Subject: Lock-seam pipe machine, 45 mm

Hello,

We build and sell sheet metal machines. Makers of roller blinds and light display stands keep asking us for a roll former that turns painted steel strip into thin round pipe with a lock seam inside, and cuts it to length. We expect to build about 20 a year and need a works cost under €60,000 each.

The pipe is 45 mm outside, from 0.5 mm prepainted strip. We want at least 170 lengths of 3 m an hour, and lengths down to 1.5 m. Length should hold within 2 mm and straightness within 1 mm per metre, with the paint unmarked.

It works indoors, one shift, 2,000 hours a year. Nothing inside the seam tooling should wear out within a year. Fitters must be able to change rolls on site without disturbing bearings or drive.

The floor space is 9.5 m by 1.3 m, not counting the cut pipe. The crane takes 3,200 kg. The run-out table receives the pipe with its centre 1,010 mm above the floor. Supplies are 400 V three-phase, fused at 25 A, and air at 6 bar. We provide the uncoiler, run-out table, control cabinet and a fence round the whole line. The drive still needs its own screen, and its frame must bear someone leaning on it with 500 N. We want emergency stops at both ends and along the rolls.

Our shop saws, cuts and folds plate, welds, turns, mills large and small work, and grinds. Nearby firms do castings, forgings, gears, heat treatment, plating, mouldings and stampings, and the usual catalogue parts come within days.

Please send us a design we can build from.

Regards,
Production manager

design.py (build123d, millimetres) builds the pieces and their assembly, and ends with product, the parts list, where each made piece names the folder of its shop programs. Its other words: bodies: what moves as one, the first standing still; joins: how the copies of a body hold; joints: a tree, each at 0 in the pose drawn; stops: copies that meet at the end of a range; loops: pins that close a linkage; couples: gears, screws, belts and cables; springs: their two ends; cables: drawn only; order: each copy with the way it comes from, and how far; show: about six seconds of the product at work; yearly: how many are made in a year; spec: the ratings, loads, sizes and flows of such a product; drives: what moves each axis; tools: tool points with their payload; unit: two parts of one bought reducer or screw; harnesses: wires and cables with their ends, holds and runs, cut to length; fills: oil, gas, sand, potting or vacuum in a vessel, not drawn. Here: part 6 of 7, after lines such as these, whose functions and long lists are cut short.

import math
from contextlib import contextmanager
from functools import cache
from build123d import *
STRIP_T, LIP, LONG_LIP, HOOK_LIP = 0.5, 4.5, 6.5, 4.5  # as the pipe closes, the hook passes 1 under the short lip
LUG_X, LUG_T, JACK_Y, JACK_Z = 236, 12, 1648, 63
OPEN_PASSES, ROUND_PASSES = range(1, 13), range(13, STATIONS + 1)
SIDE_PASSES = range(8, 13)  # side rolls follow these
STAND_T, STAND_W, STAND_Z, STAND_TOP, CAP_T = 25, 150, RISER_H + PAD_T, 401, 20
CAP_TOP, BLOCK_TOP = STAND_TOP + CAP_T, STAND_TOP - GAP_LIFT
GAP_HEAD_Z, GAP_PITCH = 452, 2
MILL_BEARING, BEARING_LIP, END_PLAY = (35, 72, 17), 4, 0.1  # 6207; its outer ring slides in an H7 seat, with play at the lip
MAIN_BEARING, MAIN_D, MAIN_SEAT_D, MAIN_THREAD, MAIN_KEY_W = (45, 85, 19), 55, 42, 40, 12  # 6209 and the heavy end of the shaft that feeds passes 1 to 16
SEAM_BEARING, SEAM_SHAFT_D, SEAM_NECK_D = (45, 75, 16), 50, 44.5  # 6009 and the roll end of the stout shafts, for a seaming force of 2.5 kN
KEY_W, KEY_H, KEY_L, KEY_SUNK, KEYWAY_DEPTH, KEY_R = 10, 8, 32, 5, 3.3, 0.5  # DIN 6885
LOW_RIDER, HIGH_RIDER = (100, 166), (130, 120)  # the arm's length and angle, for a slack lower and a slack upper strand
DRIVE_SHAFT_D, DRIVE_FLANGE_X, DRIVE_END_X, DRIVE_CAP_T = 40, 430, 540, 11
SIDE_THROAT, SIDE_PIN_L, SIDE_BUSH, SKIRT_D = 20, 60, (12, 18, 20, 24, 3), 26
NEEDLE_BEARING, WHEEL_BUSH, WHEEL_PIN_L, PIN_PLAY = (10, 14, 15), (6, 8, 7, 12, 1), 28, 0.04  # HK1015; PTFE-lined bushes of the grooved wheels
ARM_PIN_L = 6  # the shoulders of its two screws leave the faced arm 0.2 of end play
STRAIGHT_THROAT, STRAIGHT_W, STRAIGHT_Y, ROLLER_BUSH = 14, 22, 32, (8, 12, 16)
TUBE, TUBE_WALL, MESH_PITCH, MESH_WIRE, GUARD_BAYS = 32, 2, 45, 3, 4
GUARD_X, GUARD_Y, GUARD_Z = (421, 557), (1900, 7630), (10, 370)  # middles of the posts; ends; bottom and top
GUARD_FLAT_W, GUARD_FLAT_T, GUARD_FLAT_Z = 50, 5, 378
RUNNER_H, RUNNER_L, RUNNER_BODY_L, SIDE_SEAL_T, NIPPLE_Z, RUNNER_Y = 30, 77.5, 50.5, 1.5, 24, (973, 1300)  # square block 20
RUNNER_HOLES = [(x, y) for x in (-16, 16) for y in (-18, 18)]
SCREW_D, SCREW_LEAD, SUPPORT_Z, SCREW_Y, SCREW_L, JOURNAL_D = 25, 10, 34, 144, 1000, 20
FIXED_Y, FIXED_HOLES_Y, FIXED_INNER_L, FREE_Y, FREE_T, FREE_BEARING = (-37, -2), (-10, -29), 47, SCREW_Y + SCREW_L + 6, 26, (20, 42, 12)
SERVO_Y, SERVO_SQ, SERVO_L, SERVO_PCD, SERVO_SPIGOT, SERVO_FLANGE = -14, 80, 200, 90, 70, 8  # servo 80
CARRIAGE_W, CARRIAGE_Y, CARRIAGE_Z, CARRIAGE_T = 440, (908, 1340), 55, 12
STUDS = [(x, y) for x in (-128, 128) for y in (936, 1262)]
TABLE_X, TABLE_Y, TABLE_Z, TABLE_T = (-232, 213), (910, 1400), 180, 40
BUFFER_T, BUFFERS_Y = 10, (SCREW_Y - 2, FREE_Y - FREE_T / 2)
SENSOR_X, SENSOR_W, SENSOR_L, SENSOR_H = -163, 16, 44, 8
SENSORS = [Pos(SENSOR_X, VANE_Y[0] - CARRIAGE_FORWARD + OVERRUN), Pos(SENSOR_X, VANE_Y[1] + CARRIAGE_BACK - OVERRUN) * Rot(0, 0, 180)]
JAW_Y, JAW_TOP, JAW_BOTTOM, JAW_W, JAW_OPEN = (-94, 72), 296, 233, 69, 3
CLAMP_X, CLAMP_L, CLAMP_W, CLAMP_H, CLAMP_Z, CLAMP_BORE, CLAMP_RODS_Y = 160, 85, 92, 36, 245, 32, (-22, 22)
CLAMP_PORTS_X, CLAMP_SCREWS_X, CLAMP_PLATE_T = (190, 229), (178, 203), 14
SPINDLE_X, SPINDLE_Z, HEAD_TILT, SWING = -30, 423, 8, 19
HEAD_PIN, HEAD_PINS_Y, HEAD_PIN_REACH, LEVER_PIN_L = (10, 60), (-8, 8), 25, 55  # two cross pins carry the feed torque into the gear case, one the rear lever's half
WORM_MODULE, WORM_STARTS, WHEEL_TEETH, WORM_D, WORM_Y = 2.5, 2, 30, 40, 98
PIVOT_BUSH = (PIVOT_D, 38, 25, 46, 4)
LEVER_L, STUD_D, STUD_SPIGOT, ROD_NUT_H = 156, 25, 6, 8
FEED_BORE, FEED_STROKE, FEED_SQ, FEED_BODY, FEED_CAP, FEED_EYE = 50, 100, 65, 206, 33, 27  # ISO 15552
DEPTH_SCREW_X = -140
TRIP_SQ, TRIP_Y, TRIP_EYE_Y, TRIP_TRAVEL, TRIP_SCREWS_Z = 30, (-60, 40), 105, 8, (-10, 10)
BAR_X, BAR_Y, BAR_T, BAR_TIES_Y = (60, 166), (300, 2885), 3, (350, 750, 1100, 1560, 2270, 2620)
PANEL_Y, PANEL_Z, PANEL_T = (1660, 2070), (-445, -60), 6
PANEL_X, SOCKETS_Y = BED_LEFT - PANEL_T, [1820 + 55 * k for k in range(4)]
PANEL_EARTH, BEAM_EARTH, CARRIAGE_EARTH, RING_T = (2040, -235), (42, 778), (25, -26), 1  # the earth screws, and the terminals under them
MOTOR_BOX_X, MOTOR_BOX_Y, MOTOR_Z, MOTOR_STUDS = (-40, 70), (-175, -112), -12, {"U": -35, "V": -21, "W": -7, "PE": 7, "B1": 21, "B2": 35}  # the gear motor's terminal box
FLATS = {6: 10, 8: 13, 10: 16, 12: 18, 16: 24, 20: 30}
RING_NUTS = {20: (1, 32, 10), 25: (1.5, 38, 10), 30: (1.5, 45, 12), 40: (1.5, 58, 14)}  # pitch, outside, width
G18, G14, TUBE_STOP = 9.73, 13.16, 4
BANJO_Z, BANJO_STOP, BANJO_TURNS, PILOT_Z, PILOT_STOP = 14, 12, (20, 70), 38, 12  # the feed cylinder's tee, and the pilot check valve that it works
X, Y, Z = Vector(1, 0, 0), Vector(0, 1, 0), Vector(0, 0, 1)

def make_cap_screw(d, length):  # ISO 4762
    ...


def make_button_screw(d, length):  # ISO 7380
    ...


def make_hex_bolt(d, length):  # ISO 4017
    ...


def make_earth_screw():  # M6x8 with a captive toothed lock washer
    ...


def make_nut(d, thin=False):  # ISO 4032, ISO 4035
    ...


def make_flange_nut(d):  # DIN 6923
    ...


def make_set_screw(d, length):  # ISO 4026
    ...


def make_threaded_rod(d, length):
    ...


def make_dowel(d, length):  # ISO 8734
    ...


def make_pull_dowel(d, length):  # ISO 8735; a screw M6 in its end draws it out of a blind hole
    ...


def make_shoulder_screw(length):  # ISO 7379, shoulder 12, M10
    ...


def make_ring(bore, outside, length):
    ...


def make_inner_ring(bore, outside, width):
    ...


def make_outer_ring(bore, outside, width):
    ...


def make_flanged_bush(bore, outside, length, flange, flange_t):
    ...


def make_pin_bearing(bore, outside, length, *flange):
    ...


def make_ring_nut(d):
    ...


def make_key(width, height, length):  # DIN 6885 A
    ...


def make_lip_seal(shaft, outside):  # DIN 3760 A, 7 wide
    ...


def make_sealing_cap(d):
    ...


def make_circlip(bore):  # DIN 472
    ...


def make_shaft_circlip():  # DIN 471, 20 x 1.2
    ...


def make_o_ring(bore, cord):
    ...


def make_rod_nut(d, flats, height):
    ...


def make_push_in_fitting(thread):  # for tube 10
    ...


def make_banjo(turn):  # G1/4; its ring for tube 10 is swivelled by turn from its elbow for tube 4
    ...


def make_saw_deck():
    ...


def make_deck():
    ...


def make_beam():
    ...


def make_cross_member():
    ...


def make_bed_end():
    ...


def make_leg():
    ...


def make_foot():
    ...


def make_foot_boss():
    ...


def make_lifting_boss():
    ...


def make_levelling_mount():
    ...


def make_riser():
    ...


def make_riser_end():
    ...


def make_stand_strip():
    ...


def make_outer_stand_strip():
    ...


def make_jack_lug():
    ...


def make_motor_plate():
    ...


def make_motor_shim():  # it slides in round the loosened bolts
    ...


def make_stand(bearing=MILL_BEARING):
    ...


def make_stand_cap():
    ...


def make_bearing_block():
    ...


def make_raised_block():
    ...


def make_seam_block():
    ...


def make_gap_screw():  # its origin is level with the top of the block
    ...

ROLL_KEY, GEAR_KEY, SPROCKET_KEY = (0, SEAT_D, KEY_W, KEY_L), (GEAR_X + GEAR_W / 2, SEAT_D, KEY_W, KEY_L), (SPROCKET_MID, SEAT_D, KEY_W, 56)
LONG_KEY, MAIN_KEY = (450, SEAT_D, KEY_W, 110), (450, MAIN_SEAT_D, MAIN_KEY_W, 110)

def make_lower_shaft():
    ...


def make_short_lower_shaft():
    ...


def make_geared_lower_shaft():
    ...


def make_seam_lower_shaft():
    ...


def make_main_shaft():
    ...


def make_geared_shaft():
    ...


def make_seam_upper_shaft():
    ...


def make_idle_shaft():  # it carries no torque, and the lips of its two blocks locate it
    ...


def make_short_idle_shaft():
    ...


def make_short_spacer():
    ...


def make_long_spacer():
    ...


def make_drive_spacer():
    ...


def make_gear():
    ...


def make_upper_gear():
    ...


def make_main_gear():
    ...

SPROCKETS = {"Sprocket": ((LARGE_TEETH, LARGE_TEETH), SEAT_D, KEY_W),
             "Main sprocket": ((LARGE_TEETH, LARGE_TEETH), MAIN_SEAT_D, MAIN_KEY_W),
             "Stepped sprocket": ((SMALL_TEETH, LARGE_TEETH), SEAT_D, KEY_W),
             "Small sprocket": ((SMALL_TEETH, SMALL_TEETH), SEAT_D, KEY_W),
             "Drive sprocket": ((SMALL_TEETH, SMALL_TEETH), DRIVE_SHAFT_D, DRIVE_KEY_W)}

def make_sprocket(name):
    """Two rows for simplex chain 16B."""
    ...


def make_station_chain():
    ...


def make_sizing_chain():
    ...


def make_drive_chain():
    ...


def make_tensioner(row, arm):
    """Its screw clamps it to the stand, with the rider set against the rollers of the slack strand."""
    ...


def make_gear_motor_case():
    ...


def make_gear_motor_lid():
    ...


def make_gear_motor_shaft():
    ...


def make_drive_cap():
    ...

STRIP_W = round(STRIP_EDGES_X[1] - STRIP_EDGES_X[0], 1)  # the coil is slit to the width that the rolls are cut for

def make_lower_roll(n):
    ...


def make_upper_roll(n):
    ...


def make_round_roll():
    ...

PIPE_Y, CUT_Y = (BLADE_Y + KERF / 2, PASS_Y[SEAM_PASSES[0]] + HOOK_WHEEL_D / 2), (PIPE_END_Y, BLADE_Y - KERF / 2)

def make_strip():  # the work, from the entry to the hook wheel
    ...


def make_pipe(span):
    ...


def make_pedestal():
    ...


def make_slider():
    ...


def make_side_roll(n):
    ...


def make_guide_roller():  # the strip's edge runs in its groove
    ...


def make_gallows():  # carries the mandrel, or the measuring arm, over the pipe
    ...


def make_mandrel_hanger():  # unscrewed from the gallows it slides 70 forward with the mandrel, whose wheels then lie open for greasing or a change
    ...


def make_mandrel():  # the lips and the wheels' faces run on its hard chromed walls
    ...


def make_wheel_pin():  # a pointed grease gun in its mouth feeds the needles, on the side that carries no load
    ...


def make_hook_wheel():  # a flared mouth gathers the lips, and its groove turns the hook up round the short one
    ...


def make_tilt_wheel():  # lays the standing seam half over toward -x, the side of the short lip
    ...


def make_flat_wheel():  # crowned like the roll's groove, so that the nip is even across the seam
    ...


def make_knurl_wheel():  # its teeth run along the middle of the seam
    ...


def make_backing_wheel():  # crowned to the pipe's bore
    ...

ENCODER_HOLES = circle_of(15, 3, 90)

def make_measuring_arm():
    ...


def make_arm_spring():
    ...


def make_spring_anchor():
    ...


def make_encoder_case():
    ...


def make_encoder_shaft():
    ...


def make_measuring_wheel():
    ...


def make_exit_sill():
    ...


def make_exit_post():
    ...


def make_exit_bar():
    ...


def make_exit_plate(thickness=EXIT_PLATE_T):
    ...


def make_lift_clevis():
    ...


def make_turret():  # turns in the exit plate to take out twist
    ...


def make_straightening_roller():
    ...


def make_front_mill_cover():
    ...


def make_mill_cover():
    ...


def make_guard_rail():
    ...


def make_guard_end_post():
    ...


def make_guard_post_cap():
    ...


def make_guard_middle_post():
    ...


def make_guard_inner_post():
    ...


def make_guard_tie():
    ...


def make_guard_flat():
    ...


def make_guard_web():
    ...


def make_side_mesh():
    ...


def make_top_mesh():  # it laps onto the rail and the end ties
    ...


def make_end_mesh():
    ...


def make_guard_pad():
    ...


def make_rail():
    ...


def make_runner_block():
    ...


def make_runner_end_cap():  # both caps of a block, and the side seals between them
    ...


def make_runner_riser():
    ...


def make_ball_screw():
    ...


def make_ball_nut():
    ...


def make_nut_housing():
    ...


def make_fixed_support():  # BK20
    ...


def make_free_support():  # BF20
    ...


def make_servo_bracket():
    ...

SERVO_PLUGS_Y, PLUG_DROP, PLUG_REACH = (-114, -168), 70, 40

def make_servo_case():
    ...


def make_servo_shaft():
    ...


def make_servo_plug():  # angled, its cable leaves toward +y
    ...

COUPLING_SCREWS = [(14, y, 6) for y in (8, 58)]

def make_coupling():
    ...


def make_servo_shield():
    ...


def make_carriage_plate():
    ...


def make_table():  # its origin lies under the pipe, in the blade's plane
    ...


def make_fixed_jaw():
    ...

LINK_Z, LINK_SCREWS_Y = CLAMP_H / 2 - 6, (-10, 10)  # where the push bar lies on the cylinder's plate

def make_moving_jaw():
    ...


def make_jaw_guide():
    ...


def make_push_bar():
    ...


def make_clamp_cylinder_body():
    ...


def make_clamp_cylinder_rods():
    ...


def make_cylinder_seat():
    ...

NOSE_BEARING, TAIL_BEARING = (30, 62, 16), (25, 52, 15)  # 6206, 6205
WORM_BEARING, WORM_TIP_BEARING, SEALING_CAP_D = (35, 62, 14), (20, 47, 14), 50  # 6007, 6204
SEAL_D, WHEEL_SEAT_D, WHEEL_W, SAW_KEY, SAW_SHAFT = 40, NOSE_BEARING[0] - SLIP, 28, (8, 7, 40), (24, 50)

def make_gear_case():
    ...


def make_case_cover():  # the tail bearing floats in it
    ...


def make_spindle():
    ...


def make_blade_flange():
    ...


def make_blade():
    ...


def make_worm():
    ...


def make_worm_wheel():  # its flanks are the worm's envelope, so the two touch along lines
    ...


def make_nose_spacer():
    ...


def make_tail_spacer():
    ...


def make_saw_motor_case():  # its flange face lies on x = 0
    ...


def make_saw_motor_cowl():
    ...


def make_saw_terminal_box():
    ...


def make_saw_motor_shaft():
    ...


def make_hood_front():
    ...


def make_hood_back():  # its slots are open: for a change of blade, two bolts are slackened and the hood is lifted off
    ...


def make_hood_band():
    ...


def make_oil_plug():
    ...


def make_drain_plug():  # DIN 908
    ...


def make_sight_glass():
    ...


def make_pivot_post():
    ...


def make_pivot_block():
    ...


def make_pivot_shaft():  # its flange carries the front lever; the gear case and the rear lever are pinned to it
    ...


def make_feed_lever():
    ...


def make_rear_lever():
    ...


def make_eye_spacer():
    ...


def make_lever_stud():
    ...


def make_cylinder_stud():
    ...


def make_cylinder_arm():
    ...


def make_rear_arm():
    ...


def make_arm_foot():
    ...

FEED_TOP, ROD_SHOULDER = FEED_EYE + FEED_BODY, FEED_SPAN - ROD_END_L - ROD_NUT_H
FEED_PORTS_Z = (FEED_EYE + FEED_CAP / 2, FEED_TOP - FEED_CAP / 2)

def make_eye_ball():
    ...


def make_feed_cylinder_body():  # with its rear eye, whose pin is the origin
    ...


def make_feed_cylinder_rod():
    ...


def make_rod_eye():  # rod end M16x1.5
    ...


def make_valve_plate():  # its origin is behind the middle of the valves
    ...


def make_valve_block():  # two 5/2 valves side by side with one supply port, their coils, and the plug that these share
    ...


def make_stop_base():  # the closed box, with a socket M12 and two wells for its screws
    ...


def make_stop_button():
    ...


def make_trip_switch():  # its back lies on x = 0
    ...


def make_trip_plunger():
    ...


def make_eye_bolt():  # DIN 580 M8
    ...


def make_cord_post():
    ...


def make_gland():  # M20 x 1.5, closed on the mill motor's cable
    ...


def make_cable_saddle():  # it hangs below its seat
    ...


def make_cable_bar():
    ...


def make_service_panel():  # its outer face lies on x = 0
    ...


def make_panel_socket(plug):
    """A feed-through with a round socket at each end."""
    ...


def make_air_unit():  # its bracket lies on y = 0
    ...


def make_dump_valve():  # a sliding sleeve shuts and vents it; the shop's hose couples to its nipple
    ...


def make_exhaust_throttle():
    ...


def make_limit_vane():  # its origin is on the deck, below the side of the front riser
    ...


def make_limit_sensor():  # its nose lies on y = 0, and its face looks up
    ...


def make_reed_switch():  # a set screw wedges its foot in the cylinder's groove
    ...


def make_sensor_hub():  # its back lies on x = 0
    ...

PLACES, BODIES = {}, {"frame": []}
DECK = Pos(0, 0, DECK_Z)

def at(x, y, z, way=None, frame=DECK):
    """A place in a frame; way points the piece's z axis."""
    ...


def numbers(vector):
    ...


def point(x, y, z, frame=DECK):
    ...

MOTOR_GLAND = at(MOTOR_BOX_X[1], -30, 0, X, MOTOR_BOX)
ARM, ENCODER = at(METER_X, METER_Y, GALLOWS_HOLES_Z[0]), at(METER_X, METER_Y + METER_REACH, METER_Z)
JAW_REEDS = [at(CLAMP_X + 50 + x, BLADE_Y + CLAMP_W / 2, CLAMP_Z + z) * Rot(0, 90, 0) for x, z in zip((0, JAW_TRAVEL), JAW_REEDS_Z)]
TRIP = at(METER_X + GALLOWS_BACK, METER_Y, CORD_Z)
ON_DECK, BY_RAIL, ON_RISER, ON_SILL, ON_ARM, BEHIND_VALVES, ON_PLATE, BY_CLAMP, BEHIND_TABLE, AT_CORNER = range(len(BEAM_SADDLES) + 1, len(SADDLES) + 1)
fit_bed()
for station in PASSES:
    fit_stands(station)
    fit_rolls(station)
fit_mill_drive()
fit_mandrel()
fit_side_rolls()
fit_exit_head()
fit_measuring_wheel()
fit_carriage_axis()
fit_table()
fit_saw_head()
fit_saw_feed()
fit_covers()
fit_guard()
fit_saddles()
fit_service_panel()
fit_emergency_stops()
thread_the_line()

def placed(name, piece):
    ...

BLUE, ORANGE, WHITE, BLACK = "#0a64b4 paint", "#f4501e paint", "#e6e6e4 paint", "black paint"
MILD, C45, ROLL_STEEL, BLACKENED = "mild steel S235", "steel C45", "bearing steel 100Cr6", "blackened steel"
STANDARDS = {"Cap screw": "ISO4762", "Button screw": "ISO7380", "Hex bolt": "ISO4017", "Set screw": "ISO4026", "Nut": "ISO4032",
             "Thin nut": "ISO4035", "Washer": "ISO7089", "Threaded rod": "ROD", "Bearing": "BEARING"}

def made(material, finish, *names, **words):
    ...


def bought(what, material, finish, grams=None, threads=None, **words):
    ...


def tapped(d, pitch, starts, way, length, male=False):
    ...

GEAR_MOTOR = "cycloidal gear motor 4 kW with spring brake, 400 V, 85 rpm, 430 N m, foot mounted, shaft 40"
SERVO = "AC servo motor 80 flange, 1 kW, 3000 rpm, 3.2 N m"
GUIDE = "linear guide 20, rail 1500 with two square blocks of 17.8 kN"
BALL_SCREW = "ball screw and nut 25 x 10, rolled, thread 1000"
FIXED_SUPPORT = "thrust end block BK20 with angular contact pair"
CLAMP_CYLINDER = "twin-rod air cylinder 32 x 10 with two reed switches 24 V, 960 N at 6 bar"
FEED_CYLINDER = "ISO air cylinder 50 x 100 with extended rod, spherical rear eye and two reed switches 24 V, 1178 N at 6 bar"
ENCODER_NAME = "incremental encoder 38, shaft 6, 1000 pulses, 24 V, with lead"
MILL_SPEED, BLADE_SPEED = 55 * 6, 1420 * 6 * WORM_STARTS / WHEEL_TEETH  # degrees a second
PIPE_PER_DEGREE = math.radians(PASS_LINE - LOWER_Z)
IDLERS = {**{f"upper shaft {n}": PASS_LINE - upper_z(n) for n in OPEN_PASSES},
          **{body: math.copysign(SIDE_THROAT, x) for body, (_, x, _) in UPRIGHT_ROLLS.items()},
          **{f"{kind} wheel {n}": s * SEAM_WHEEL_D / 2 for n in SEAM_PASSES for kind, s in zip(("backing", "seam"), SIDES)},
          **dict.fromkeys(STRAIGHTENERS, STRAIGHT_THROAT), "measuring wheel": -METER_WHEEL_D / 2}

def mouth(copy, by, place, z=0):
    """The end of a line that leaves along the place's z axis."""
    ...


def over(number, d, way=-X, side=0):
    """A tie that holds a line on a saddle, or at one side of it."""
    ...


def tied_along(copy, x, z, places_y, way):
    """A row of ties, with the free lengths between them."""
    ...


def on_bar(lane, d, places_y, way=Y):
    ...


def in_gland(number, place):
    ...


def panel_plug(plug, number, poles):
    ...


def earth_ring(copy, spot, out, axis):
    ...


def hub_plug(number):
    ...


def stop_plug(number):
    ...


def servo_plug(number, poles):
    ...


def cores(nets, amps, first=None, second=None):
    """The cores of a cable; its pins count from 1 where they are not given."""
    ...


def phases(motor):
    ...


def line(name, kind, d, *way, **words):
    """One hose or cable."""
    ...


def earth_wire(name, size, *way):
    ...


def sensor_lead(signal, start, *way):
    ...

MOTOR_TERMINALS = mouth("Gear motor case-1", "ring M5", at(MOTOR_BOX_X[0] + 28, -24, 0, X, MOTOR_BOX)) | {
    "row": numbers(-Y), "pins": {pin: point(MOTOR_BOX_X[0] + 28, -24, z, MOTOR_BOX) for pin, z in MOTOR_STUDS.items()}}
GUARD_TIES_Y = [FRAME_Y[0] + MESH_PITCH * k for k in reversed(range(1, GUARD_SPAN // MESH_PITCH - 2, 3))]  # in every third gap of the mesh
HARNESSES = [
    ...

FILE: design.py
    *[sensor_lead(signal, mouth(f"Jaw reed switch-{k + 1}", "lead", at(0, 6, 0, Y, JAW_REEDS[k])),
                  142, over(BY_CLAMP, 3.5, side=s), 280 + 10 * k, (150, 1418, 180), over(BEHIND_TABLE, 3.5, side=s), 296, over(AT_CORNER, 3.5, side=s),
                  110 - 20 * k, hub_plug(k + 3) | {"exit": [0, 0.8, 0.6 * s]}) for k, (signal, s) in enumerate((("Jaw shut", 1), ("Jaw open", -1)))],
    sensor_lead("Front limit", mouth("Limit sensor-1", "lead", at(0, -SENSOR_L, SENSOR_H / 2, -Y, DECK * SENSORS[0])),
                255, (-205, 85, -10), (-205, 62, -120), over(1, 3.5, X), 470, (40, 141, -160), *on_bar(5, 3.5, BAR_TIES_Y[:4]), 540, (70, 1790, -290), panel_plug(12, 6, 4)),
    sensor_lead("Rear limit", mouth("Limit sensor-2", "lead", at(0, -SENSOR_L, SENSOR_H / 2, -Y, DECK * SENSORS[1])),
                80, over(BY_RAIL, 3.5), 133, over(ON_DECK, 3.5, side=1), 415, (-405, 1590, -30), (-300, 1590, -130), over(3, 3.5, X, -1),
                395, (-55, 1700, -270), panel_plug(12, 5, 4)),
    line("Trip cable", "4x0.75 black cable", 7, mouth("Trip switch-1", "lead", at(-TRIP_SQ / 2, TRIP_Y[0], 0, -Y, TRIP)),
         445, (-190, 1640, 270), (-215, 1605, 90), over(ON_DECK, 7, side=-1), 435, (-412, 1608, -40), (-320, 1608, -135), over(3, 7, X, 1),
         595, (-5, 1690, -200), (0, 1860, -330), panel_plug(12, 7, 4), cores=cores(("Trip 11", "Trip 12", "Trip 21", "Trip 22"), 0.1)),
    line("Mill motor cable", "6x1.5 black screened cable", 10, MOTOR_TERMINALS, 82, in_gland(1, MOTOR_GLAND),
         435, (175, 2860, -262), *on_bar(4, 10, BAR_TIES_Y[:3:-1], -Y), 427, (60, 2065, -190), panel_plug(23, 4, 6),
         cores=[*cores(phases("Mill"), 8.2, MOTOR_STUDS), ["Brake +", "B1", "5", "red", 0.3], ["Brake -", "B2", "6", "white", 0.3]]),
    line("Servo power cable", "4x0.75 black screened cable", 8, servo_plug(1, 4), 445, (-110, -150, -130), (-230, -30, -200), over(1, 8, X, -1),
         490, (55, 135, -155), *on_bar(6, 8, BAR_TIES_Y[:4]), 522, (85, 1825, -190), panel_plug(23, 3, 4), cores=cores(phases("Servo"), 4.5)),
    line("Servo feedback cable", "8x0.25 black screened cable", 7, servo_plug(2, 8), 525, (-120, -200, -130), (-250, -30, -200), over(1, 7, X, 1),
         460, (35, 147, -155), *on_bar(4, 7, BAR_TIES_Y[:4]), 452, (60, 1785, -188), panel_plug(23, 2, 8),
         cores=cores([f"Feedback {net}" for net in ("0V", "+5V", "A+", "A-", "B+", "B-", "Z+", "Z-")], 0.2)),
    line("Encoder cable", "5x0.25 black screened cable", 6, mouth("Encoder case-1", "lead", at(-34, 0, 0, -X, ENCODER)),
         580, (-105, 1850, 270), (-40, 1815, 215), (110, 1790, 200), over(ON_SILL, 6), 535, (110, 1585, 70), (-20, 1598, 15), over(ON_DECK, 6),
         460, (-420, 1598, -50), (-340, 1598, -140), over(3, 6, X), 390, (-30, 1705, -215), panel_plug(12, 1, 5),
         cores=cores(("+24V", "Length B", "0V", "Length A", "Length Z"), 0.1)),
    line("Saw stop cable", "4x0.75 black cable", 7, stop_plug(2), 535, (-130, 175, -235), (100, 215, -215), *on_bar(7, 7, BAR_TIES_Y[:4]),
         685, (130, 1800, -300), (10, 1975, -340), panel_plug(12, 8, 4), cores=cores([f"Saw stop {pin}" for pin in (11, 12, 21, 22)], 0.1)),
    # It has a plug at each end and releasable ties on the bed, so it stays on the chain guard when that is lifted off
    line("Stop cable", "4x0.75 white cable", 7, stop_plug(1),
         768, (340, 7680, 60), (400, 7710, 320), (420, 7650, 393), *tied_along("Guard flat-1", GUARD_X[0], GUARD_FLAT_Z + GUARD_FLAT_T + 3.5, GUARD_TIES_Y, -Y),
         448, (416, 1895, 385), (408, 1860, 326), over(ON_RISER, 7), 292, (402, 1762, -120), over(4, 7, -X), 530, (90, 1880, -245), panel_plug(12, 4, 4),
         cores=cores(("Stop 11", "Stop 12", "Stop 21", "Stop 22"), 0.1)),
    earth_wire("Earth lead", "6 mm2", earth_ring("Service panel-1", point(PANEL_X, *PANEL_EARTH), -Z, -X),
               210, {"by": "open", "at": point(PANEL_X - 40, PANEL_EARTH[0], PANEL_Z[0]), "out": numbers(Z)}),
]


def flying_cut():
    """One cycle: the carriage keeps pace with the pipe while the jaws close and the saw cuts, then returns."""
    steps, time = [], 0
    for seconds, moves in ((0.4, {"jaw": -JAW_OPEN}), (2, {"saw head": SWING}), (1.2, {"saw head": 0}), (0.4, {"jaw": 0}), (2, {"carriage": 0})):
        time += seconds
        fed = round(MILL_SPEED * time * PIPE_PER_DEGREE, 1)
        running = {"mill": round(MILL_SPEED * time), "blade": round(BLADE_SPEED * time), "pipe": fed, "carriage": fed}
        running |= {name: round(math.degrees(fed / radius)) for name, radius in IDLERS.items()}
        steps.append({"move": running | moves, "seconds": seconds, "steady": True})
    return steps


if __name__ == "__main__":
    assembly = Compound(children=[
        *placed("Deck", make_deck()),  # Deck
        *placed("Saw deck", make_saw_deck()),  # Saw deck
        *placed("Beam", make_beam()),  # Beam

        *placed("Cross member", make_cross_member()),  # Cross member
        *placed("Bed end", make_bed_end()),  # Bed end
        *placed("Motor plate", make_motor_plate()),  # Motor plate
        *placed("Leg", make_leg()),  # Leg
        *placed("Foot", make_foot()),  # Foot
        *placed("Foot boss", make_foot_boss()),  # Foot boss
        *placed("Riser", make_riser()),  # Riser
        *placed("Riser end", make_riser_end()),  # Riser end
        *placed("Stand strip", make_stand_strip()),  # Stand strip
        *placed("Outer stand strip", make_outer_stand_strip()),  # Outer stand strip
        *placed("Lifting boss", make_lifting_boss()),  # Lifting boss
        *placed("Motor shim", make_motor_shim()),  # Motor shim
        *placed("Jack lug", make_jack_lug()),  # Jack lug
        *placed("Levelling mount", make_levelling_mount()),  # Levelling mount
        *placed("Stand", make_stand()),  # Stand
        *placed("Main stand", make_stand(MAIN_BEARING)),  # Main stand
        *placed("Seam stand", make_stand(SEAM_BEARING)),  # Seam stand
        *placed("Bearing block", make_bearing_block()),  # Bearing block
        *placed("Seam block", make_seam_block()),  # Seam block
        *placed("Gap screw", make_gap_screw()),  # Gap screw
        *placed("Stand cap", make_stand_cap()),  # Stand cap
        *placed("Lower shaft", make_lower_shaft()),  # Lower shaft
        *placed("Short lower shaft", make_short_lower_shaft()),  # Short lower shaft
        *placed("Geared lower shaft", make_geared_lower_shaft()),  # Geared lower shaft
        *placed("Main shaft", make_main_shaft()),  # Main shaft
        *placed("Idle shaft", make_idle_shaft()),  # Idle shaft
        *placed("Short idle shaft", make_short_idle_shaft()),  # Short idle shaft
        *placed("Short spacer", make_short_spacer()),  # Short spacer
        *placed("Key 10x8x32", make_key(KEY_W, KEY_H, KEY_L)),  # Key 10x8x32
        *placed("Key 10x8x56", make_key(KEY_W, KEY_H, SPROCKET_KEY[3])),  # Key 10x8x56
        *placed("Key 10x8x110", make_key(KEY_W, KEY_H, LONG_KEY[3])),  # Key 10x8x110
        *placed("Key 12x8x110", make_key(MAIN_KEY_W, KEY_H, MAIN_KEY[3])),  # Key 12x8x110
        *placed("Lower roll 1", make_lower_roll(1)),  # Lower roll 1
        *placed("Upper roll 1", make_upper_roll(1)),  # Upper roll 1
        *placed("Drive spacer", make_drive_spacer()),  # Drive spacer
        *placed("Sprocket", make_sprocket("Sprocket")),  # Sprocket
        *placed("Main sprocket", make_sprocket("Main sprocket")),  # Main sprocket
        *placed("Stepped sprocket", make_sprocket("Stepped sprocket")),  # Stepped sprocket
        *placed("Small sprocket", make_sprocket("Small sprocket")),  # Small sprocket
        *placed("Lower roll 2", make_lower_roll(2)),  # Lower roll 2
        *placed("Upper roll 2", make_upper_roll(2)),  # Upper roll 2
        *placed("Lower roll 3", make_lower_roll(3)),  # Lower roll 3
        *placed("Upper roll 3", make_upper_roll(3)),  # Upper roll 3
        *placed("Lower roll 4", make_lower_roll(4)),  # Lower roll 4
        *placed("Upper roll 4", make_upper_roll(4)),  # Upper roll 4
        *placed("Lower roll 5", make_lower_roll(5)),  # Lower roll 5
        *placed("Upper roll 5", make_upper_roll(5)),  # Upper roll 5
        *placed("Lower roll 6", make_lower_roll(6)),  # Lower roll 6
        *placed("Upper roll 6", make_upper_roll(6)),  # Upper roll 6
        *placed("Lower roll 7", make_lower_roll(7)),  # Lower roll 7
        *placed("Upper roll 7", make_upper_roll(7)),  # Upper roll 7
        *placed("Raised block", make_raised_block()),  # Raised block
        *placed("Lower roll 8", make_lower_roll(8)),  # Lower roll 8
        *placed("Upper roll 8", make_upper_roll(8)),  # Upper roll 8
        *placed("Long spacer", make_long_spacer()),  # Long spacer
        *placed("Lower roll 9", make_lower_roll(9)),  # Lower roll 9
        *placed("Upper roll 9", make_upper_roll(9)),  # Upper roll 9
        *placed("Lower roll 10", make_lower_roll(10)),  # Lower roll 10
        *placed("Upper roll 10", make_upper_roll(10)),  # Upper roll 10
        *placed("Lower roll 11", make_lower_roll(11)),  # Lower roll 11
        *placed("Upper roll 11", make_upper_roll(11)),  # Upper roll 11
        *placed("Lower roll 12", make_lower_roll(12)),  # Lower roll 12
        *placed("Upper roll 12", make_upper_roll(12)),  # Upper roll 12
        *placed("Geared shaft", make_geared_shaft()),  # Geared shaft
        *placed("Seam lower shaft", make_seam_lower_shaft()),  # Seam lower shaft
        *placed("Seam upper shaft", make_seam_upper_shaft()),  # Seam upper shaft
        *placed("Round roll", make_round_roll()),  # Round roll
        *placed("Gear", make_gear()),  # Gear
        *placed("Upper gear", make_upper_gear()),  # Upper gear
        *placed("Main gear", make_main_gear()),  # Main gear
        *placed("Gear motor case", make_gear_motor_case()),  # Gear motor case
        *placed("Gear motor shaft", make_gear_motor_shaft()),  # Gear motor shaft
        *placed("Gear motor lid", make_gear_motor_lid()),  # Gear motor lid
        *placed("Drive sprocket", make_sprocket("Drive sprocket")),  # Drive sprocket
        *placed("Drive cap", make_drive_cap()),  # Drive cap
        *placed("Drive chain", make_drive_chain()),  # Drive chain
        *placed("Station chain", make_station_chain()),  # Station chain
        *placed("Sizing chain", make_sizing_chain()),  # Sizing chain
        *placed("Inner tensioner", make_tensioner(0, LOW_RIDER)),  # Inner tensioner
        *placed("Outer tensioner", make_tensioner(1, LOW_RIDER)),  # Outer tensioner
        *placed("Inner top tensioner", make_tensioner(0, HIGH_RIDER)),  # Inner top tensioner
        *placed("Outer top tensioner", make_tensioner(1, HIGH_RIDER)),  # Outer top tensioner
        *placed("Gallows", make_gallows()),  # Gallows
        *placed("Mandrel hanger", make_mandrel_hanger()),  # Mandrel hanger
        *placed("Mandrel", make_mandrel()),  # Mandrel
        *placed("Hook wheel", make_hook_wheel()),  # Hook wheel
        *placed("Backing wheel", make_backing_wheel()),  # Backing wheel
        *placed("Tilt wheel", make_tilt_wheel()),  # Tilt wheel
        *placed("Flat wheel", make_flat_wheel()),  # Flat wheel
        *placed("Knurl wheel", make_knurl_wheel()),  # Knurl wheel
        *placed("Wheel bush", make_pin_bearing(*WHEEL_BUSH)),  # Wheel bush
        *placed("Needle bearing", make_pin_bearing(*NEEDLE_BEARING)),  # Needle bearing
        *placed("Wheel pin", make_wheel_pin()),  # Wheel pin
        *placed("Pedestal", make_pedestal()),  # Pedestal
        *placed("Slider", make_slider()),  # Slider
        *placed("Side roll 8", make_side_roll(8)),  # Side roll 8
        *placed("Roll bush", make_flanged_bush(*SIDE_BUSH)),  # Roll bush
        *placed("Roll pin", make_shoulder_screw(SIDE_PIN_L)),  # Roll pin
        *placed("Side roll 9", make_side_roll(9)),  # Side roll 9
        *placed("Side roll 10", make_side_roll(10)),  # Side roll 10
        *placed("Side roll 11", make_side_roll(11)),  # Side roll 11
        *placed("Side roll 12", make_side_roll(12)),  # Side roll 12
        *placed("Guide roller", make_guide_roller()),  # Guide roller
        *placed("Exit sill", make_exit_sill()),  # Exit sill
        *placed("Exit post", make_exit_post()),  # Exit post
        *placed("Washer M12", make_ring(13, 24, 2.5)),  # Washer M12
        *placed("Exit plate", make_exit_plate()),  # Exit plate
        *placed("Lift clevis", make_lift_clevis()),  # Lift clevis
        *placed("Exit bar", make_exit_bar()),  # Exit bar
        *placed("Turret", make_turret()),  # Turret
        *placed("Straightening roller", make_straightening_roller()),  # Straightening roller
        *placed("Roller bush", make_pin_bearing(*ROLLER_BUSH)),  # Roller bush
        *placed("Measuring arm", make_measuring_arm()),  # Measuring arm
        *placed("Encoder case", make_encoder_case()),  # Encoder case
        *placed("Encoder shaft", make_encoder_shaft()),  # Encoder shaft
        *placed("Measuring wheel", make_measuring_wheel()),  # Measuring wheel
        *placed("Arm pin", make_shoulder_screw(ARM_PIN_L)),  # Arm pin
        *placed("Spring anchor", make_spring_anchor()),  # Spring anchor
        *placed("Arm spring", make_arm_spring()),  # Arm spring
        *placed("Rail", make_rail()),  # Rail
        *placed("Runner block", make_runner_block()),  # Runner block
        *placed("Runner end cap", make_runner_end_cap()),  # Runner end cap
        *placed("Fixed support", make_fixed_support()),  # Fixed support
        *placed("Fixed support sleeve", make_ring(JOURNAL_D, 31, FIXED_INNER_L)),  # Fixed support sleeve
        *placed("Buffer", make_ring(32, 48, BUFFER_T)),  # Buffer
        *placed("Ball screw", make_ball_screw()),  # Ball screw
        *placed("Ball nut", make_ball_nut()),  # Ball nut
        *placed("Nut housing", make_nut_housing()),  # Nut housing
        *placed("Free support", make_free_support()),  # Free support
        *placed("Servo bracket", make_servo_bracket()),  # Servo bracket
        *placed("Coupling", make_coupling()),  # Coupling
        *placed("Servo case", make_servo_case()),  # Servo case
        *placed("Servo shaft", make_servo_shaft()),  # Servo shaft
        *placed("Servo plug", make_servo_plug()),  # Servo plug
        *placed("Servo shield", make_servo_shield()),  # Servo shield
        *placed("Runner riser", make_runner_riser()),  # Runner riser
        *placed("Carriage plate", make_carriage_plate()),  # Carriage plate
        *placed("Table", make_table()),  # Table
        *placed("Fixed jaw", make_fixed_jaw()),  # Fixed jaw
        *placed("Jaw guide", make_jaw_guide()),  # Jaw guide
        *placed("Pivot post", make_pivot_post()),  # Pivot post
        *placed("Moving jaw", make_moving_jaw()),  # Moving jaw
        *placed("Push bar", make_push_bar()),  # Push bar
        *placed("Cylinder seat", make_cylinder_seat()),  # Cylinder seat
        *placed("Clamp cylinder body", make_clamp_cylinder_body()),  # Clamp cylinder body
        *placed("Clamp cylinder rods", make_clamp_cylinder_rods()),  # Clamp cylinder rods
        *placed("Small fitting", make_push_in_fitting(G18)),  # Small fitting
        *placed("Pivot block", make_pivot_block()),  # Pivot block
        *placed("Pivot bush", make_flanged_bush(*PIVOT_BUSH)),  # Pivot bush
        *placed("Gear case", make_gear_case()),  # Gear case
        *placed("Spindle seal", make_lip_seal(SEAL_D, NOSE_BEARING[1])),  # Spindle seal
        *placed("Circlip", make_circlip(NOSE_BEARING[1])),  # Circlip
        *placed("Tip circlip", make_circlip(WORM_TIP_BEARING[1])),  # Tip circlip
        *placed("Shaft circlip", make_shaft_circlip()),  # Shaft circlip
        *placed("Spindle", make_spindle()),  # Spindle
        *placed("Nose spacer", make_nose_spacer()),  # Nose spacer
        *placed("Key 8x7x40", make_key(*SAW_KEY)),  # Key 8x7x40
        *placed("Worm wheel", make_worm_wheel()),  # Worm wheel
        *placed("Tail spacer", make_tail_spacer()),  # Tail spacer
        *placed("Case cover", make_case_cover()),  # Case cover
        *placed("Worm", make_worm()),  # Worm
        *placed("Worm seal", make_lip_seal(35, 62)),  # Worm seal
        *placed("Sealing cap", make_sealing_cap(SEALING_CAP_D)),  # Sealing cap
        *placed("Saw motor case", make_saw_motor_case()),  # Saw motor case
        *placed("Saw motor cowl", make_saw_motor_cowl()),  # Saw motor cowl
        *placed("Saw terminal box", make_saw_terminal_box()),  # Saw terminal box
        *placed("Saw motor shaft", make_saw_motor_shaft()),  # Saw motor shaft
        *placed("Oil plug", make_oil_plug()),  # Oil plug
        *placed("Drain plug", make_drain_plug()),  # Drain plug
        *placed("Sight glass", make_sight_glass()),  # Sight glass
        *placed("Cover seal", make_o_ring(80.6, 3)),  # Cover seal
        *placed("Hood back", make_hood_back()),  # Hood back
        *placed("Hood band", make_hood_band()),  # Hood band
        *placed("Hood front", make_hood_front()),  # Hood front
        *placed("Blade", make_blade()),  # Blade
        *placed("Blade flange", make_blade_flange()),  # Blade flange
        *placed("Pivot shaft", make_pivot_shaft()),  # Pivot shaft
        *placed("Feed lever", make_feed_lever()),  # Feed lever
        *placed("Lever stud", make_lever_stud()),  # Lever stud
        *placed("Cylinder arm", make_cylinder_arm()),  # Cylinder arm
        *placed("Arm foot", make_arm_foot()),  # Arm foot
        *placed("Valve plate", make_valve_plate()),  # Valve plate
        *placed("Valve block", make_valve_block()),  # Valve block
        *placed("Fitting", make_push_in_fitting(G14)),  # Fitting
        *placed("Tee fitting", make_banjo(BANJO_TURNS[0])),  # Tee fitting
        *placed("Pilot check valve", make_banjo(BANJO_TURNS[1])),  # Pilot check valve
        *placed("Cylinder stud", make_cylinder_stud()),  # Cylinder stud
        *placed("Feed cylinder body", make_feed_cylinder_body()),  # Feed cylinder body
        *placed("Feed cylinder rod", make_feed_cylinder_rod()),  # Feed cylinder rod
        *placed("Rod eye", make_rod_eye()),  # Rod eye
        *placed("Rod eye ball", make_eye_ball()),  # Rod eye ball
        *placed("Feed cylinder ball", make_eye_ball()),  # Feed cylinder ball
        *placed("Eye spacer", make_eye_spacer()),  # Eye spacer
        *placed("Rear arm", make_rear_arm()),  # Rear arm
        *placed("Rear lever", make_rear_lever()),  # Rear lever
        *placed("Rod nut", make_rod_nut(16, FLATS[16], ROD_NUT_H)),  # Rod nut
        *placed("Front mill cover", make_front_mill_cover()),  # Front mill cover
        *placed("Mill cover", make_mill_cover()),  # Mill cover
        *placed("Guard rail", make_guard_rail()),  # Guard rail
        *placed("Guard middle post", make_guard_middle_post()),  # Guard middle post
        *placed("Guard end post", make_guard_end_post()),  # Guard end post
        *placed("Guard post cap", make_guard_post_cap()),  # Guard post cap
        *placed("Guard tie", make_guard_tie()),  # Guard tie
        *placed("Guard inner post", make_guard_inner_post()),  # Guard inner post
        *placed("Guard pad", make_guard_pad()),  # Guard pad
        *placed("Guard flat", make_guard_flat()),  # Guard flat
        *placed("Guard web", make_guard_web()),  # Guard web
        *placed("Side mesh", make_side_mesh()),  # Side mesh
        *placed("Top mesh", make_top_mesh()),  # Top mesh
        *placed("End mesh", make_end_mesh()),  # End mesh
        *placed("Stop base", make_stop_base()),  # Stop base
        *placed("Gland M20", make_gland()),  # Gland M20
        *placed("Stop button", make_stop_button()),  # Stop button
        *placed("Trip switch", make_trip_switch()),  # Trip switch
        *placed("Trip plunger", make_trip_plunger()),  # Trip plunger
        *placed("Eye bolt", make_eye_bolt()),  # Eye bolt
        *placed("Cord post", make_cord_post()),  # Cord post
        *placed("Cable saddle", make_cable_saddle()),  # Cable saddle
        *placed("Cable bar", make_cable_bar()),  # Cable bar
        *placed("Service panel", make_service_panel()),  # Service panel
        *placed("Panel socket M23", make_panel_socket(23)),  # Panel socket M23
        *placed("Panel socket M12", make_panel_socket(12)),  # Panel socket M12
        *placed("Air unit", make_air_unit()),  # Air unit
        *placed("Dump valve", make_dump_valve()),  # Dump valve
        *placed("Exhaust throttle", make_exhaust_throttle()),  # Exhaust throttle
        *placed("Limit vane", make_limit_vane()),  # Limit vane
        *placed("Limit sensor", make_limit_sensor()),  # Limit sensor
        *placed("Reed switch", make_reed_switch()),  # Reed switch
        *placed("Jaw reed switch", make_reed_switch()),  # Jaw reed switch
        *placed("Sensor hub", make_sensor_hub()),  # Sensor hub
        *placed("Strip", make_strip()),  # Strip
        *placed("Pipe", make_pipe(PIPE_Y)),  # Pipe
        *placed("Cut length", make_pipe(CUT_Y)),  # Cut length
        *placed("Bearing 6004 inner ring", make_inner_ring(*FREE_BEARING)),  # Bearing 6004 inner ring
        *placed("Bearing 6004 outer ring", make_outer_ring(*FREE_BEARING)),  # Bearing 6004 outer ring
        *placed("Bearing 6007 inner ring", make_inner_ring(*WORM_BEARING)),  # Bearing 6007 inner ring
        *placed("Bearing 6007 outer ring", make_outer_ring(*WORM_BEARING)),  # Bearing 6007 outer ring
        *placed("Bearing 6009 inner ring", make_inner_ring(*SEAM_BEARING)),  # Bearing 6009 inner ring
        *placed("Bearing 6009 outer ring", make_outer_ring(*SEAM_BEARING)),  # Bearing 6009 outer ring
        *placed("Bearing 6204 inner ring", make_inner_ring(*WORM_TIP_BEARING)),  # Bearing 6204 inner ring
        *placed("Bearing 6204 outer ring", make_outer_ring(*WORM_TIP_BEARING)),  # Bearing 6204 outer ring
        *placed("Bearing 6205 inner ring", make_inner_ring(*TAIL_BEARING)),  # Bearing 6205 inner ring
        *placed("Bearing 6205 outer ring", make_outer_ring(*TAIL_BEARING)),  # Bearing 6205 outer ring
        *placed("Bearing 6206 inner ring", make_inner_ring(*NOSE_BEARING)),  # Bearing 6206 inner ring
        *placed("Bearing 6206 outer ring", make_outer_ring(*NOSE_BEARING)),  # Bearing 6206 outer ring
        *placed("Bearing 6207 inner ring", make_inner_ring(*MILL_BEARING)),  # Bearing 6207 inner ring
        *placed("Bearing 6207 outer ring", make_outer_ring(*MILL_BEARING)),  # Bearing 6207 outer ring
        *placed("Bearing 6209 inner ring", make_inner_ring(*MAIN_BEARING)),  # Bearing 6209 inner ring
        *placed("Bearing 6209 outer ring", make_outer_ring(*MAIN_BEARING)),  # Bearing 6209 outer ring
        *placed("Button screw M5x10", make_button_screw(5, 10)),  # Button screw M5x10
        *placed("Button screw M6x12", make_button_screw(6, 12)),  # Button screw M6x12
        *placed("Cap screw M3x10", make_cap_screw(3, 10)),  # Cap screw M3x10
        *placed("Cap screw M4x10", make_cap_screw(4, 10)),  # Cap screw M4x10
        *placed("Cap screw M4x40", make_cap_screw(4, 40)),  # Cap screw M4x40
        *placed("Cap screw M4x55", make_cap_screw(4, 55)),  # Cap screw M4x55
        *placed("Cap screw M5x12", make_cap_screw(5, 12)),  # Cap screw M5x12
        *placed("Cap screw M5x16", make_cap_screw(5, 16)),  # Cap screw M5x16
        *placed("Cap screw M5x20", make_cap_screw(5, 20)),  # Cap screw M5x20
        *placed("Cap screw M5x40", make_cap_screw(5, 40)),  # Cap screw M5x40
        *placed("Cap screw M6x16", make_cap_screw(6, 16)),  # Cap screw M6x16
        *placed("Cap screw M6x20", make_cap_screw(6, 20)),  # Cap screw M6x20
        *placed("Cap screw M6x25", make_cap_screw(6, 25)),  # Cap screw M6x25
        *placed("Cap screw M6x90", make_cap_screw(6, 90)),  # Cap screw M6x90
        *placed("Cap screw M8x20", make_cap_screw(8, 20)),  # Cap screw M8x20
        *placed("Cap screw M8x25", make_cap_screw(8, 25)),  # Cap screw M8x25
        *placed("Cap screw M8x35", make_cap_screw(8, 35)),  # Cap screw M8x35
        *placed("Cap screw M8x40", make_cap_screw(8, 40)),  # Cap screw M8x40
        *placed("Cap screw M8x50", make_cap_screw(8, 50)),  # Cap screw M8x50
        *placed("Cap screw M8x55", make_cap_screw(8, 55)),  # Cap screw M8x55
        *placed("Cap screw M10x25", make_cap_screw(10, 25)),  # Cap screw M10x25
        *placed("Cap screw M10x35", make_cap_screw(10, 35)),  # Cap screw M10x35
        *placed("Cap screw M10x40", make_cap_screw(10, 40)),  # Cap screw M10x40
        *placed("Cap screw M10x45", make_cap_screw(10, 45)),  # Cap screw M10x45
        *placed("Cap screw M10x50", make_cap_screw(10, 50)),  # Cap screw M10x50
        *placed("Cap screw M10x60", make_cap_screw(10, 60)),  # Cap screw M10x60
        *placed("Cap screw M10x65", make_cap_screw(10, 65)),  # Cap screw M10x65
        *placed("Cap screw M12x30", make_cap_screw(12, 30)),  # Cap screw M12x30
        *placed("Cap screw M12x40", make_cap_screw(12, 40)),  # Cap screw M12x40
        *placed("Cap screw M12x45", make_cap_screw(12, 45)),  # Cap screw M12x45
        *placed("Dowel 6x28", make_dowel(6, 28)),  # Dowel 6x28
        *placed("Dowel 8x16", make_dowel(8, 16)),  # Dowel 8x16
        *placed("Dowel 8x40", make_dowel(8, 40)),  # Dowel 8x40
        *placed("Dowel 8x50", make_dowel(8, 50)),  # Dowel 8x50
        *placed("Dowel 8x55", make_dowel(8, LEVER_PIN_L)),  # Dowel 8x55
        *placed("Earth screw M6x8", make_earth_screw()),  # Earth screw M6x8
        *placed("Flange nut M12", make_flange_nut(12)),  # Flange nut M12
        *placed("Flange nut M16", make_flange_nut(16)),  # Flange nut M16
        *placed("Hex bolt M6x12", make_hex_bolt(6, 12)),  # Hex bolt M6x12
        *placed("Hex bolt M8x20", make_hex_bolt(8, 20)),  # Hex bolt M8x20
        *placed("Hex bolt M12x90", make_hex_bolt(12, 90)),  # Hex bolt M12x90
        *placed("Hex bolt M12x120", make_hex_bolt(12, 120)),  # Hex bolt M12x120
        *placed("Hex bolt M12x180", make_hex_bolt(12, 180)),  # Hex bolt M12x180
        *placed("Hex bolt M16x35", make_hex_bolt(16, 35)),  # Hex bolt M16x35
        *placed("Hex bolt M16x45", make_hex_bolt(16, 45)),  # Hex bolt M16x45
        *placed("Nut M12", make_nut(12)),  # Nut M12
        *placed("Nut M16", make_nut(16)),  # Nut M16
        *placed("Pull dowel 10x60", make_pull_dowel(*HEAD_PIN)),  # Pull dowel 10x60
        *placed("Ring nut M20", make_ring_nut(20)),  # Ring nut M20
        *placed("Ring nut M25", make_ring_nut(25)),  # Ring nut M25
        *placed("Ring nut M30", make_ring_nut(30)),  # Ring nut M30
        *placed("Ring nut M40", make_ring_nut(40)),  # Ring nut M40
        *placed("Set screw M2x8", make_set_screw(2, 8)),  # Set screw M2x8
        *placed("Set screw M4x6", make_set_screw(4, 6)),  # Set screw M4x6
        *placed("Thin nut M12", make_nut(12, thin=True)),  # Thin nut M12
        *placed("Thin nut M16", make_nut(16, thin=True)),  # Thin nut M16
        *placed("Threaded rod M12x168", make_threaded_rod(12, 168)),  # Threaded rod M12x168
        *placed("Threaded rod M16x230", make_threaded_rod(16, 230)),  # Threaded rod M16x230
    ])

product = {
    "name": "Lock-seam round pipe roll former with flying saw",
    "yearly": 20,
    "pieces": {
        **made(MILD, BLUE, "Deck", "Saw deck", "Beam", "Cross member", "Bed end", "Motor plate", "Leg", "Foot", "Foot boss", "Riser", "Riser end", "Stand strip", "Outer stand strip",
               "Lifting boss", "Cord post", "Cable bar", "Service panel"),
        **made(MILD, BLUE, "Jack lug", threads=tapped(12, 1.75, [(0, 0, JACK_Z)], X, LUG_T)),
        **made(MILD, BLACK, "Stand", "Main stand", "Seam stand", "Pedestal", "Exit sill", "Exit post", "Exit bar", "Exit plate", "Limit vane", "Servo bracket", "Runner riser",
               "Cylinder seat", "Pivot post", "Valve plate", "Guard rail", "Guard end post", "Guard post cap", "Guard middle post",
               "Guard inner post", "Guard tie", "Guard flat", "Guard web", "Guard pad"),
        **made(MILD, BLACK, "Carriage plate", threads=tapped(16, 2, [(x, y - CARRIAGE_Y[0], 0) for x, y in STUDS], Z, CARRIAGE_T)),
        **made(MILD, BLACK, "Table", threads=tapped(12, 1.75, [(DEPTH_SCREW_X, WORM_Y, 0)], -Z, TABLE_T) + tapped(6, 1, [(x, 0, 0) for x in CLAMP_SCREWS_X], -Z, 18)),
        **made(MILD, "zinc steel", "Gallows", "Measuring arm"),
        **made("spring steel", "steel", "Arm spring"),
        **made(MILD, "zinc steel", "Stand cap", threads=tapped(16, GAP_PITCH, [(0, 0, 0)], Z, CAP_T)),
        **made(C45, "zinc steel", "Gap screw", threads=tapped(16, GAP_PITCH, [(0, 0, 1)], Z, GAP_HEAD_Z - BLOCK_TOP - 5, male=True)),
        **made(MILD, BLACKENED, "Short spacer", "Long spacer", "Drive spacer", "Eye spacer", "Drive cap", "Slider", "Motor shim"),
        **made(MILD, "steel", "Nose spacer", "Tail spacer"),
        **made(MILD, WHITE, "Pivot block", "Feed lever", "Lever stud", "Rear lever", "Cylinder arm", "Rear arm", "Arm foot"),
        **made("steel DC01", ORANGE, "Servo shield", "Hood back", "Hood band", "Hood front"),
        **made("galvanised steel DX51D", "zinc steel", "Front mill cover", "Mill cover"),
        **made(C45, "steel", "Lower shaft", "Short lower shaft", "Geared lower shaft", "Geared shaft", "Seam lower shaft", "Seam upper shaft",
               "Idle shaft", "Short idle shaft", "Nut housing", "Pivot shaft", "Cylinder stud"),
        **made(C45, BLACKENED, "Bearing block", "Raised block", "Seam block", *SPROCKETS, "Mandrel hanger", "Lift clevis", "Turret",
               "Fixed jaw", "Moving jaw", "Jaw guide", "Push bar", "Blade flange"),
        **made("alloy steel 42CrMo4", "steel", "Mandrel", "Spindle", "Main shaft"),
        **made("case-hardening steel 16MnCr5", "steel", "Worm"),
        **made("case-hardening steel 16MnCr5", BLACKENED, "Gear", "Upper gear", "Main gear"),
        **made("bronze CuSn12", "bronze", "Worm wheel"),
        **made("cast iron", WHITE, "Gear case", "Case cover"),
        **made("aluminium 6061-T6", "aluminium", "Measuring wheel"),
        **made("tool steel D2", "steel", *[f"{level} roll {n}" for n in OPEN_PASSES for level in ("Lower", "Upper")], "Round roll"),
        **made(ROLL_STEEL, "steel", *[f"Side roll {n}" for n in SIDE_PASSES], "Guide roller", "Straightening roller", "Hook wheel", "Tilt wheel", "Flat wheel", "Knurl wheel", "Backing wheel",
               "Wheel pin"),
        **{name: {"bought": f"{standard} {name.removeprefix(kind).split()[0]}", **({"finish": BLACKENED} if kind in ("Threaded rod", "Cap screw") else {})}
           for name in PLACES for kind, standard in STANDARDS.items() if name.startswith(kind) and name not in ("Bearing block", "Nut housing")},
        "Strip": bought(f"prepainted steel strip {STRIP_W} x {STRIP_T}, slit within 0.15", "galvanised steel DX51D", "#c8821e paint", prop=True, flexible=True),
        **{name: bought(f"prepainted strip formed to pipe 45 x 0.5, {state}", "galvanised steel DX51D", "#c8821e paint", prop=True, inside="light grey paint")
           for name, state in (("Pipe", "in the mill"), ("Cut length", "cut off"))},
        **{f"{place} mesh": bought(f"welded wire mesh {MESH_PITCH} x {MESH_PITCH} x {MESH_WIRE}, cut for the guard's {place.lower()}", MILD, BLACK) for place in ("Side", "Top", "End")},
        "Levelling mount": bought("machine mount 120, stud M20, 1500 kg", MILD, BLACK, 1800, tapped(20, 2.5, [(0, 0, 36)], Z, 97, male=True)),
        **{f"Dowel {size}": bought(f"hardened dowel pin ISO8734 {size}, m6", ROLL_STEEL, "steel") for size in ("8x16", "8x40", "8x55")},
        **{f"Dowel {size}": bought(f"hardened dowel pin {size}, 60 HRC, ground h6", ROLL_STEEL, "steel") for size in ("6x28", "8x50")},  # the wheels and rollers run on these
        **{name: bought(f"parallel key DIN6885 A {name.split()[1].replace('x', ' x ')}, steel C45", C45, "steel") for name in PLACES if name.startswith("Key")},
        **{f"Ring nut M{d}": bought(f"slotted ring nut M{d} x {pitch}, self-locking", C45, BLACKENED, threads=tapped(d, pitch, [(0, 0, 0)], Z, width))
           for d, (pitch, _, width) in RING_NUTS.items()},
        **{f"{kind} chain": bought(f"roller chain 16B-1, simplex, {links} pitches", C45, BLACKENED, 69 * links) for kind, links in (("Station", 40), ("Sizing", 34), ("Drive", 54))},
        **{f"{row} {kind}": bought(f"arm tensioner {arm} with rider for 16B-1, {bolt} bolt, front mounted by its own screw M10", MILD, BLACK, 580, tapped(10, 1.5, [(0, 0, 0)], -X, 20, male=True))
           for row, bolt in (("Inner", "short"), ("Outer", "long")) for kind, (arm, _) in (("tensioner", LOW_RIDER), ("top tensioner", HIGH_RIDER))},
        "Gear motor case": bought(GEAR_MOTOR, "cast iron", BLACK, 70000, tapped(20, 1.5, [(MOTOR_BOX_X[1], MOTOR_BOX_Y[1] - 30, MOTOR_Z)], -X, 8)),
        "Gear motor lid": bought(GEAR_MOTOR, "aluminium A380", BLACK),
        "Gear motor shaft": bought(GEAR_MOTOR, C45, "steel", 4000, tapped(16, 2, [(DRIVE_END_X - 1, 0, 0)], -X, 35)),
        "Roll bush": bought("flanged sintered bush 12 x 18 x 20, flange 24", "sintered bronze", "bronze"),
        "Roller bush": bought("sintered bronze bush 8 x 12 x 16", "sintered bronze", "bronze"),
        "Wheel bush": bought("flanged composite bush 6 x 8 x 7, flange 12, PTFE-lined", "sintered bronze", "bronze"),
        "Needle bearing": bought("drawn cup needle bearing HK1015, 10 x 14 x 15, 6.8 kN", ROLL_STEEL, "steel", 6),
        "Pivot bush": bought("flanged sintered bush 30 x 38 x 25, flange 46", "sintered bronze", "bronze"),
        "Roll pin": bought("shoulder screw 12 x 60, M10, ISO 7379, 12.9", "alloy steel 42CrMo4", BLACKENED, threads=tapped(10, 1.5, [(0, 0, 0)], -Z, 16, male=True)),
        "Arm pin": bought("shoulder screw 12 x 6, M10, 12.9", "alloy steel 42CrMo4", BLACKENED, threads=tapped(10, 1.5, [(0, 0, 0)], -Z, 16, male=True)),
        "Encoder case": bought(ENCODER_NAME, "aluminium 6061-T6", BLACK, 100, tapped(3, 0.5, [(0, y, z) for y, z in ENCODER_HOLES], -X, 6)),
        "Encoder shaft": bought(ENCODER_NAME, "stainless steel 304", "steel", 10),
        "Rail": bought(GUIDE, ROLL_STEEL, "steel", 3320),

        "Runner block": bought(GUIDE, ROLL_STEEL, BLACKENED, 270, tapped(5, 0.8, [(x, y, RUNNER_H) for x, y in RUNNER_HOLES], -Z, 6)),
        "Runner end cap": bought(GUIDE, "acetal (POM)", "#1e6446 plastic", 15),
        "Ball screw": bought(BALL_SCREW, ROLL_STEEL, "steel", 3800, tapped(20, 1, [(0, -59, 0)], Y, 14, male=True)),
        "Ball nut": bought(BALL_SCREW, ROLL_STEEL, "steel", 550),
        "Fixed support": bought(FIXED_SUPPORT, C45, BLACKENED, 1200),
        "Fixed support sleeve": bought(FIXED_SUPPORT, ROLL_STEEL, "steel", 160),
        "Free support": bought("floating end block BF20", C45, BLACKENED, 650),
        "Buffer": bought("polyurethane buffer ring 32 x 48 x 10", "cast polyurethane", "black rubber"),
        "Coupling": bought("clamping jaw coupling 40 x 66, bores 19 and 17, 17 N m", "aluminium 6061-T6", "aluminium", 160, tapped(5, 0.8, [(x, y, -0.5) for x, y, _ in COUPLING_SCREWS], -Z, 11)),
        "Servo case": bought(SERVO, "aluminium 6061-T6", BLACK, 3500, tapped(24, 1, [(0, y, -SERVO_SQ / 2 - 2) for y in SERVO_PLUGS_Y], -Z, 8, male=True)),
        "Servo shaft": bought(SERVO, C45, "steel", 340),
        "Servo plug": bought("angled circular servo plug", "PA6-GF30", "black plastic", 70, tapped(24, 1, [(0, 0, 0)], -Z, 8)),
        "Clamp cylinder body": bought(CLAMP_CYLINDER, "aluminium 6061-T6", "aluminium", 600, tapped(G18, 0.907, [(x - CLAMP_X, -CLAMP_W / 2, 0) for x in CLAMP_PORTS_X], Y, 6.5)),
        "Clamp cylinder rods": bought(CLAMP_CYLINDER, C45, "steel", 400, tapped(5, 0.8, [(CLAMP_PLATE_T / 2, y, LINK_Z) for y in LINK_SCREWS_Y], -Z, 12)),
        "Feed cylinder body": bought(FEED_CYLINDER, "aluminium 6061-T6", "aluminium", 1300, tapped(G14, 1.337, [(-FEED_SQ / 2, 0, z) for z in FEED_PORTS_Z], X, 11)),
        "Feed cylinder rod": bought(FEED_CYLINDER, C45, "chrome", 650, tapped(16, 1.5, [(0, 0, ROD_SHOULDER)], Z, 32, male=True)),
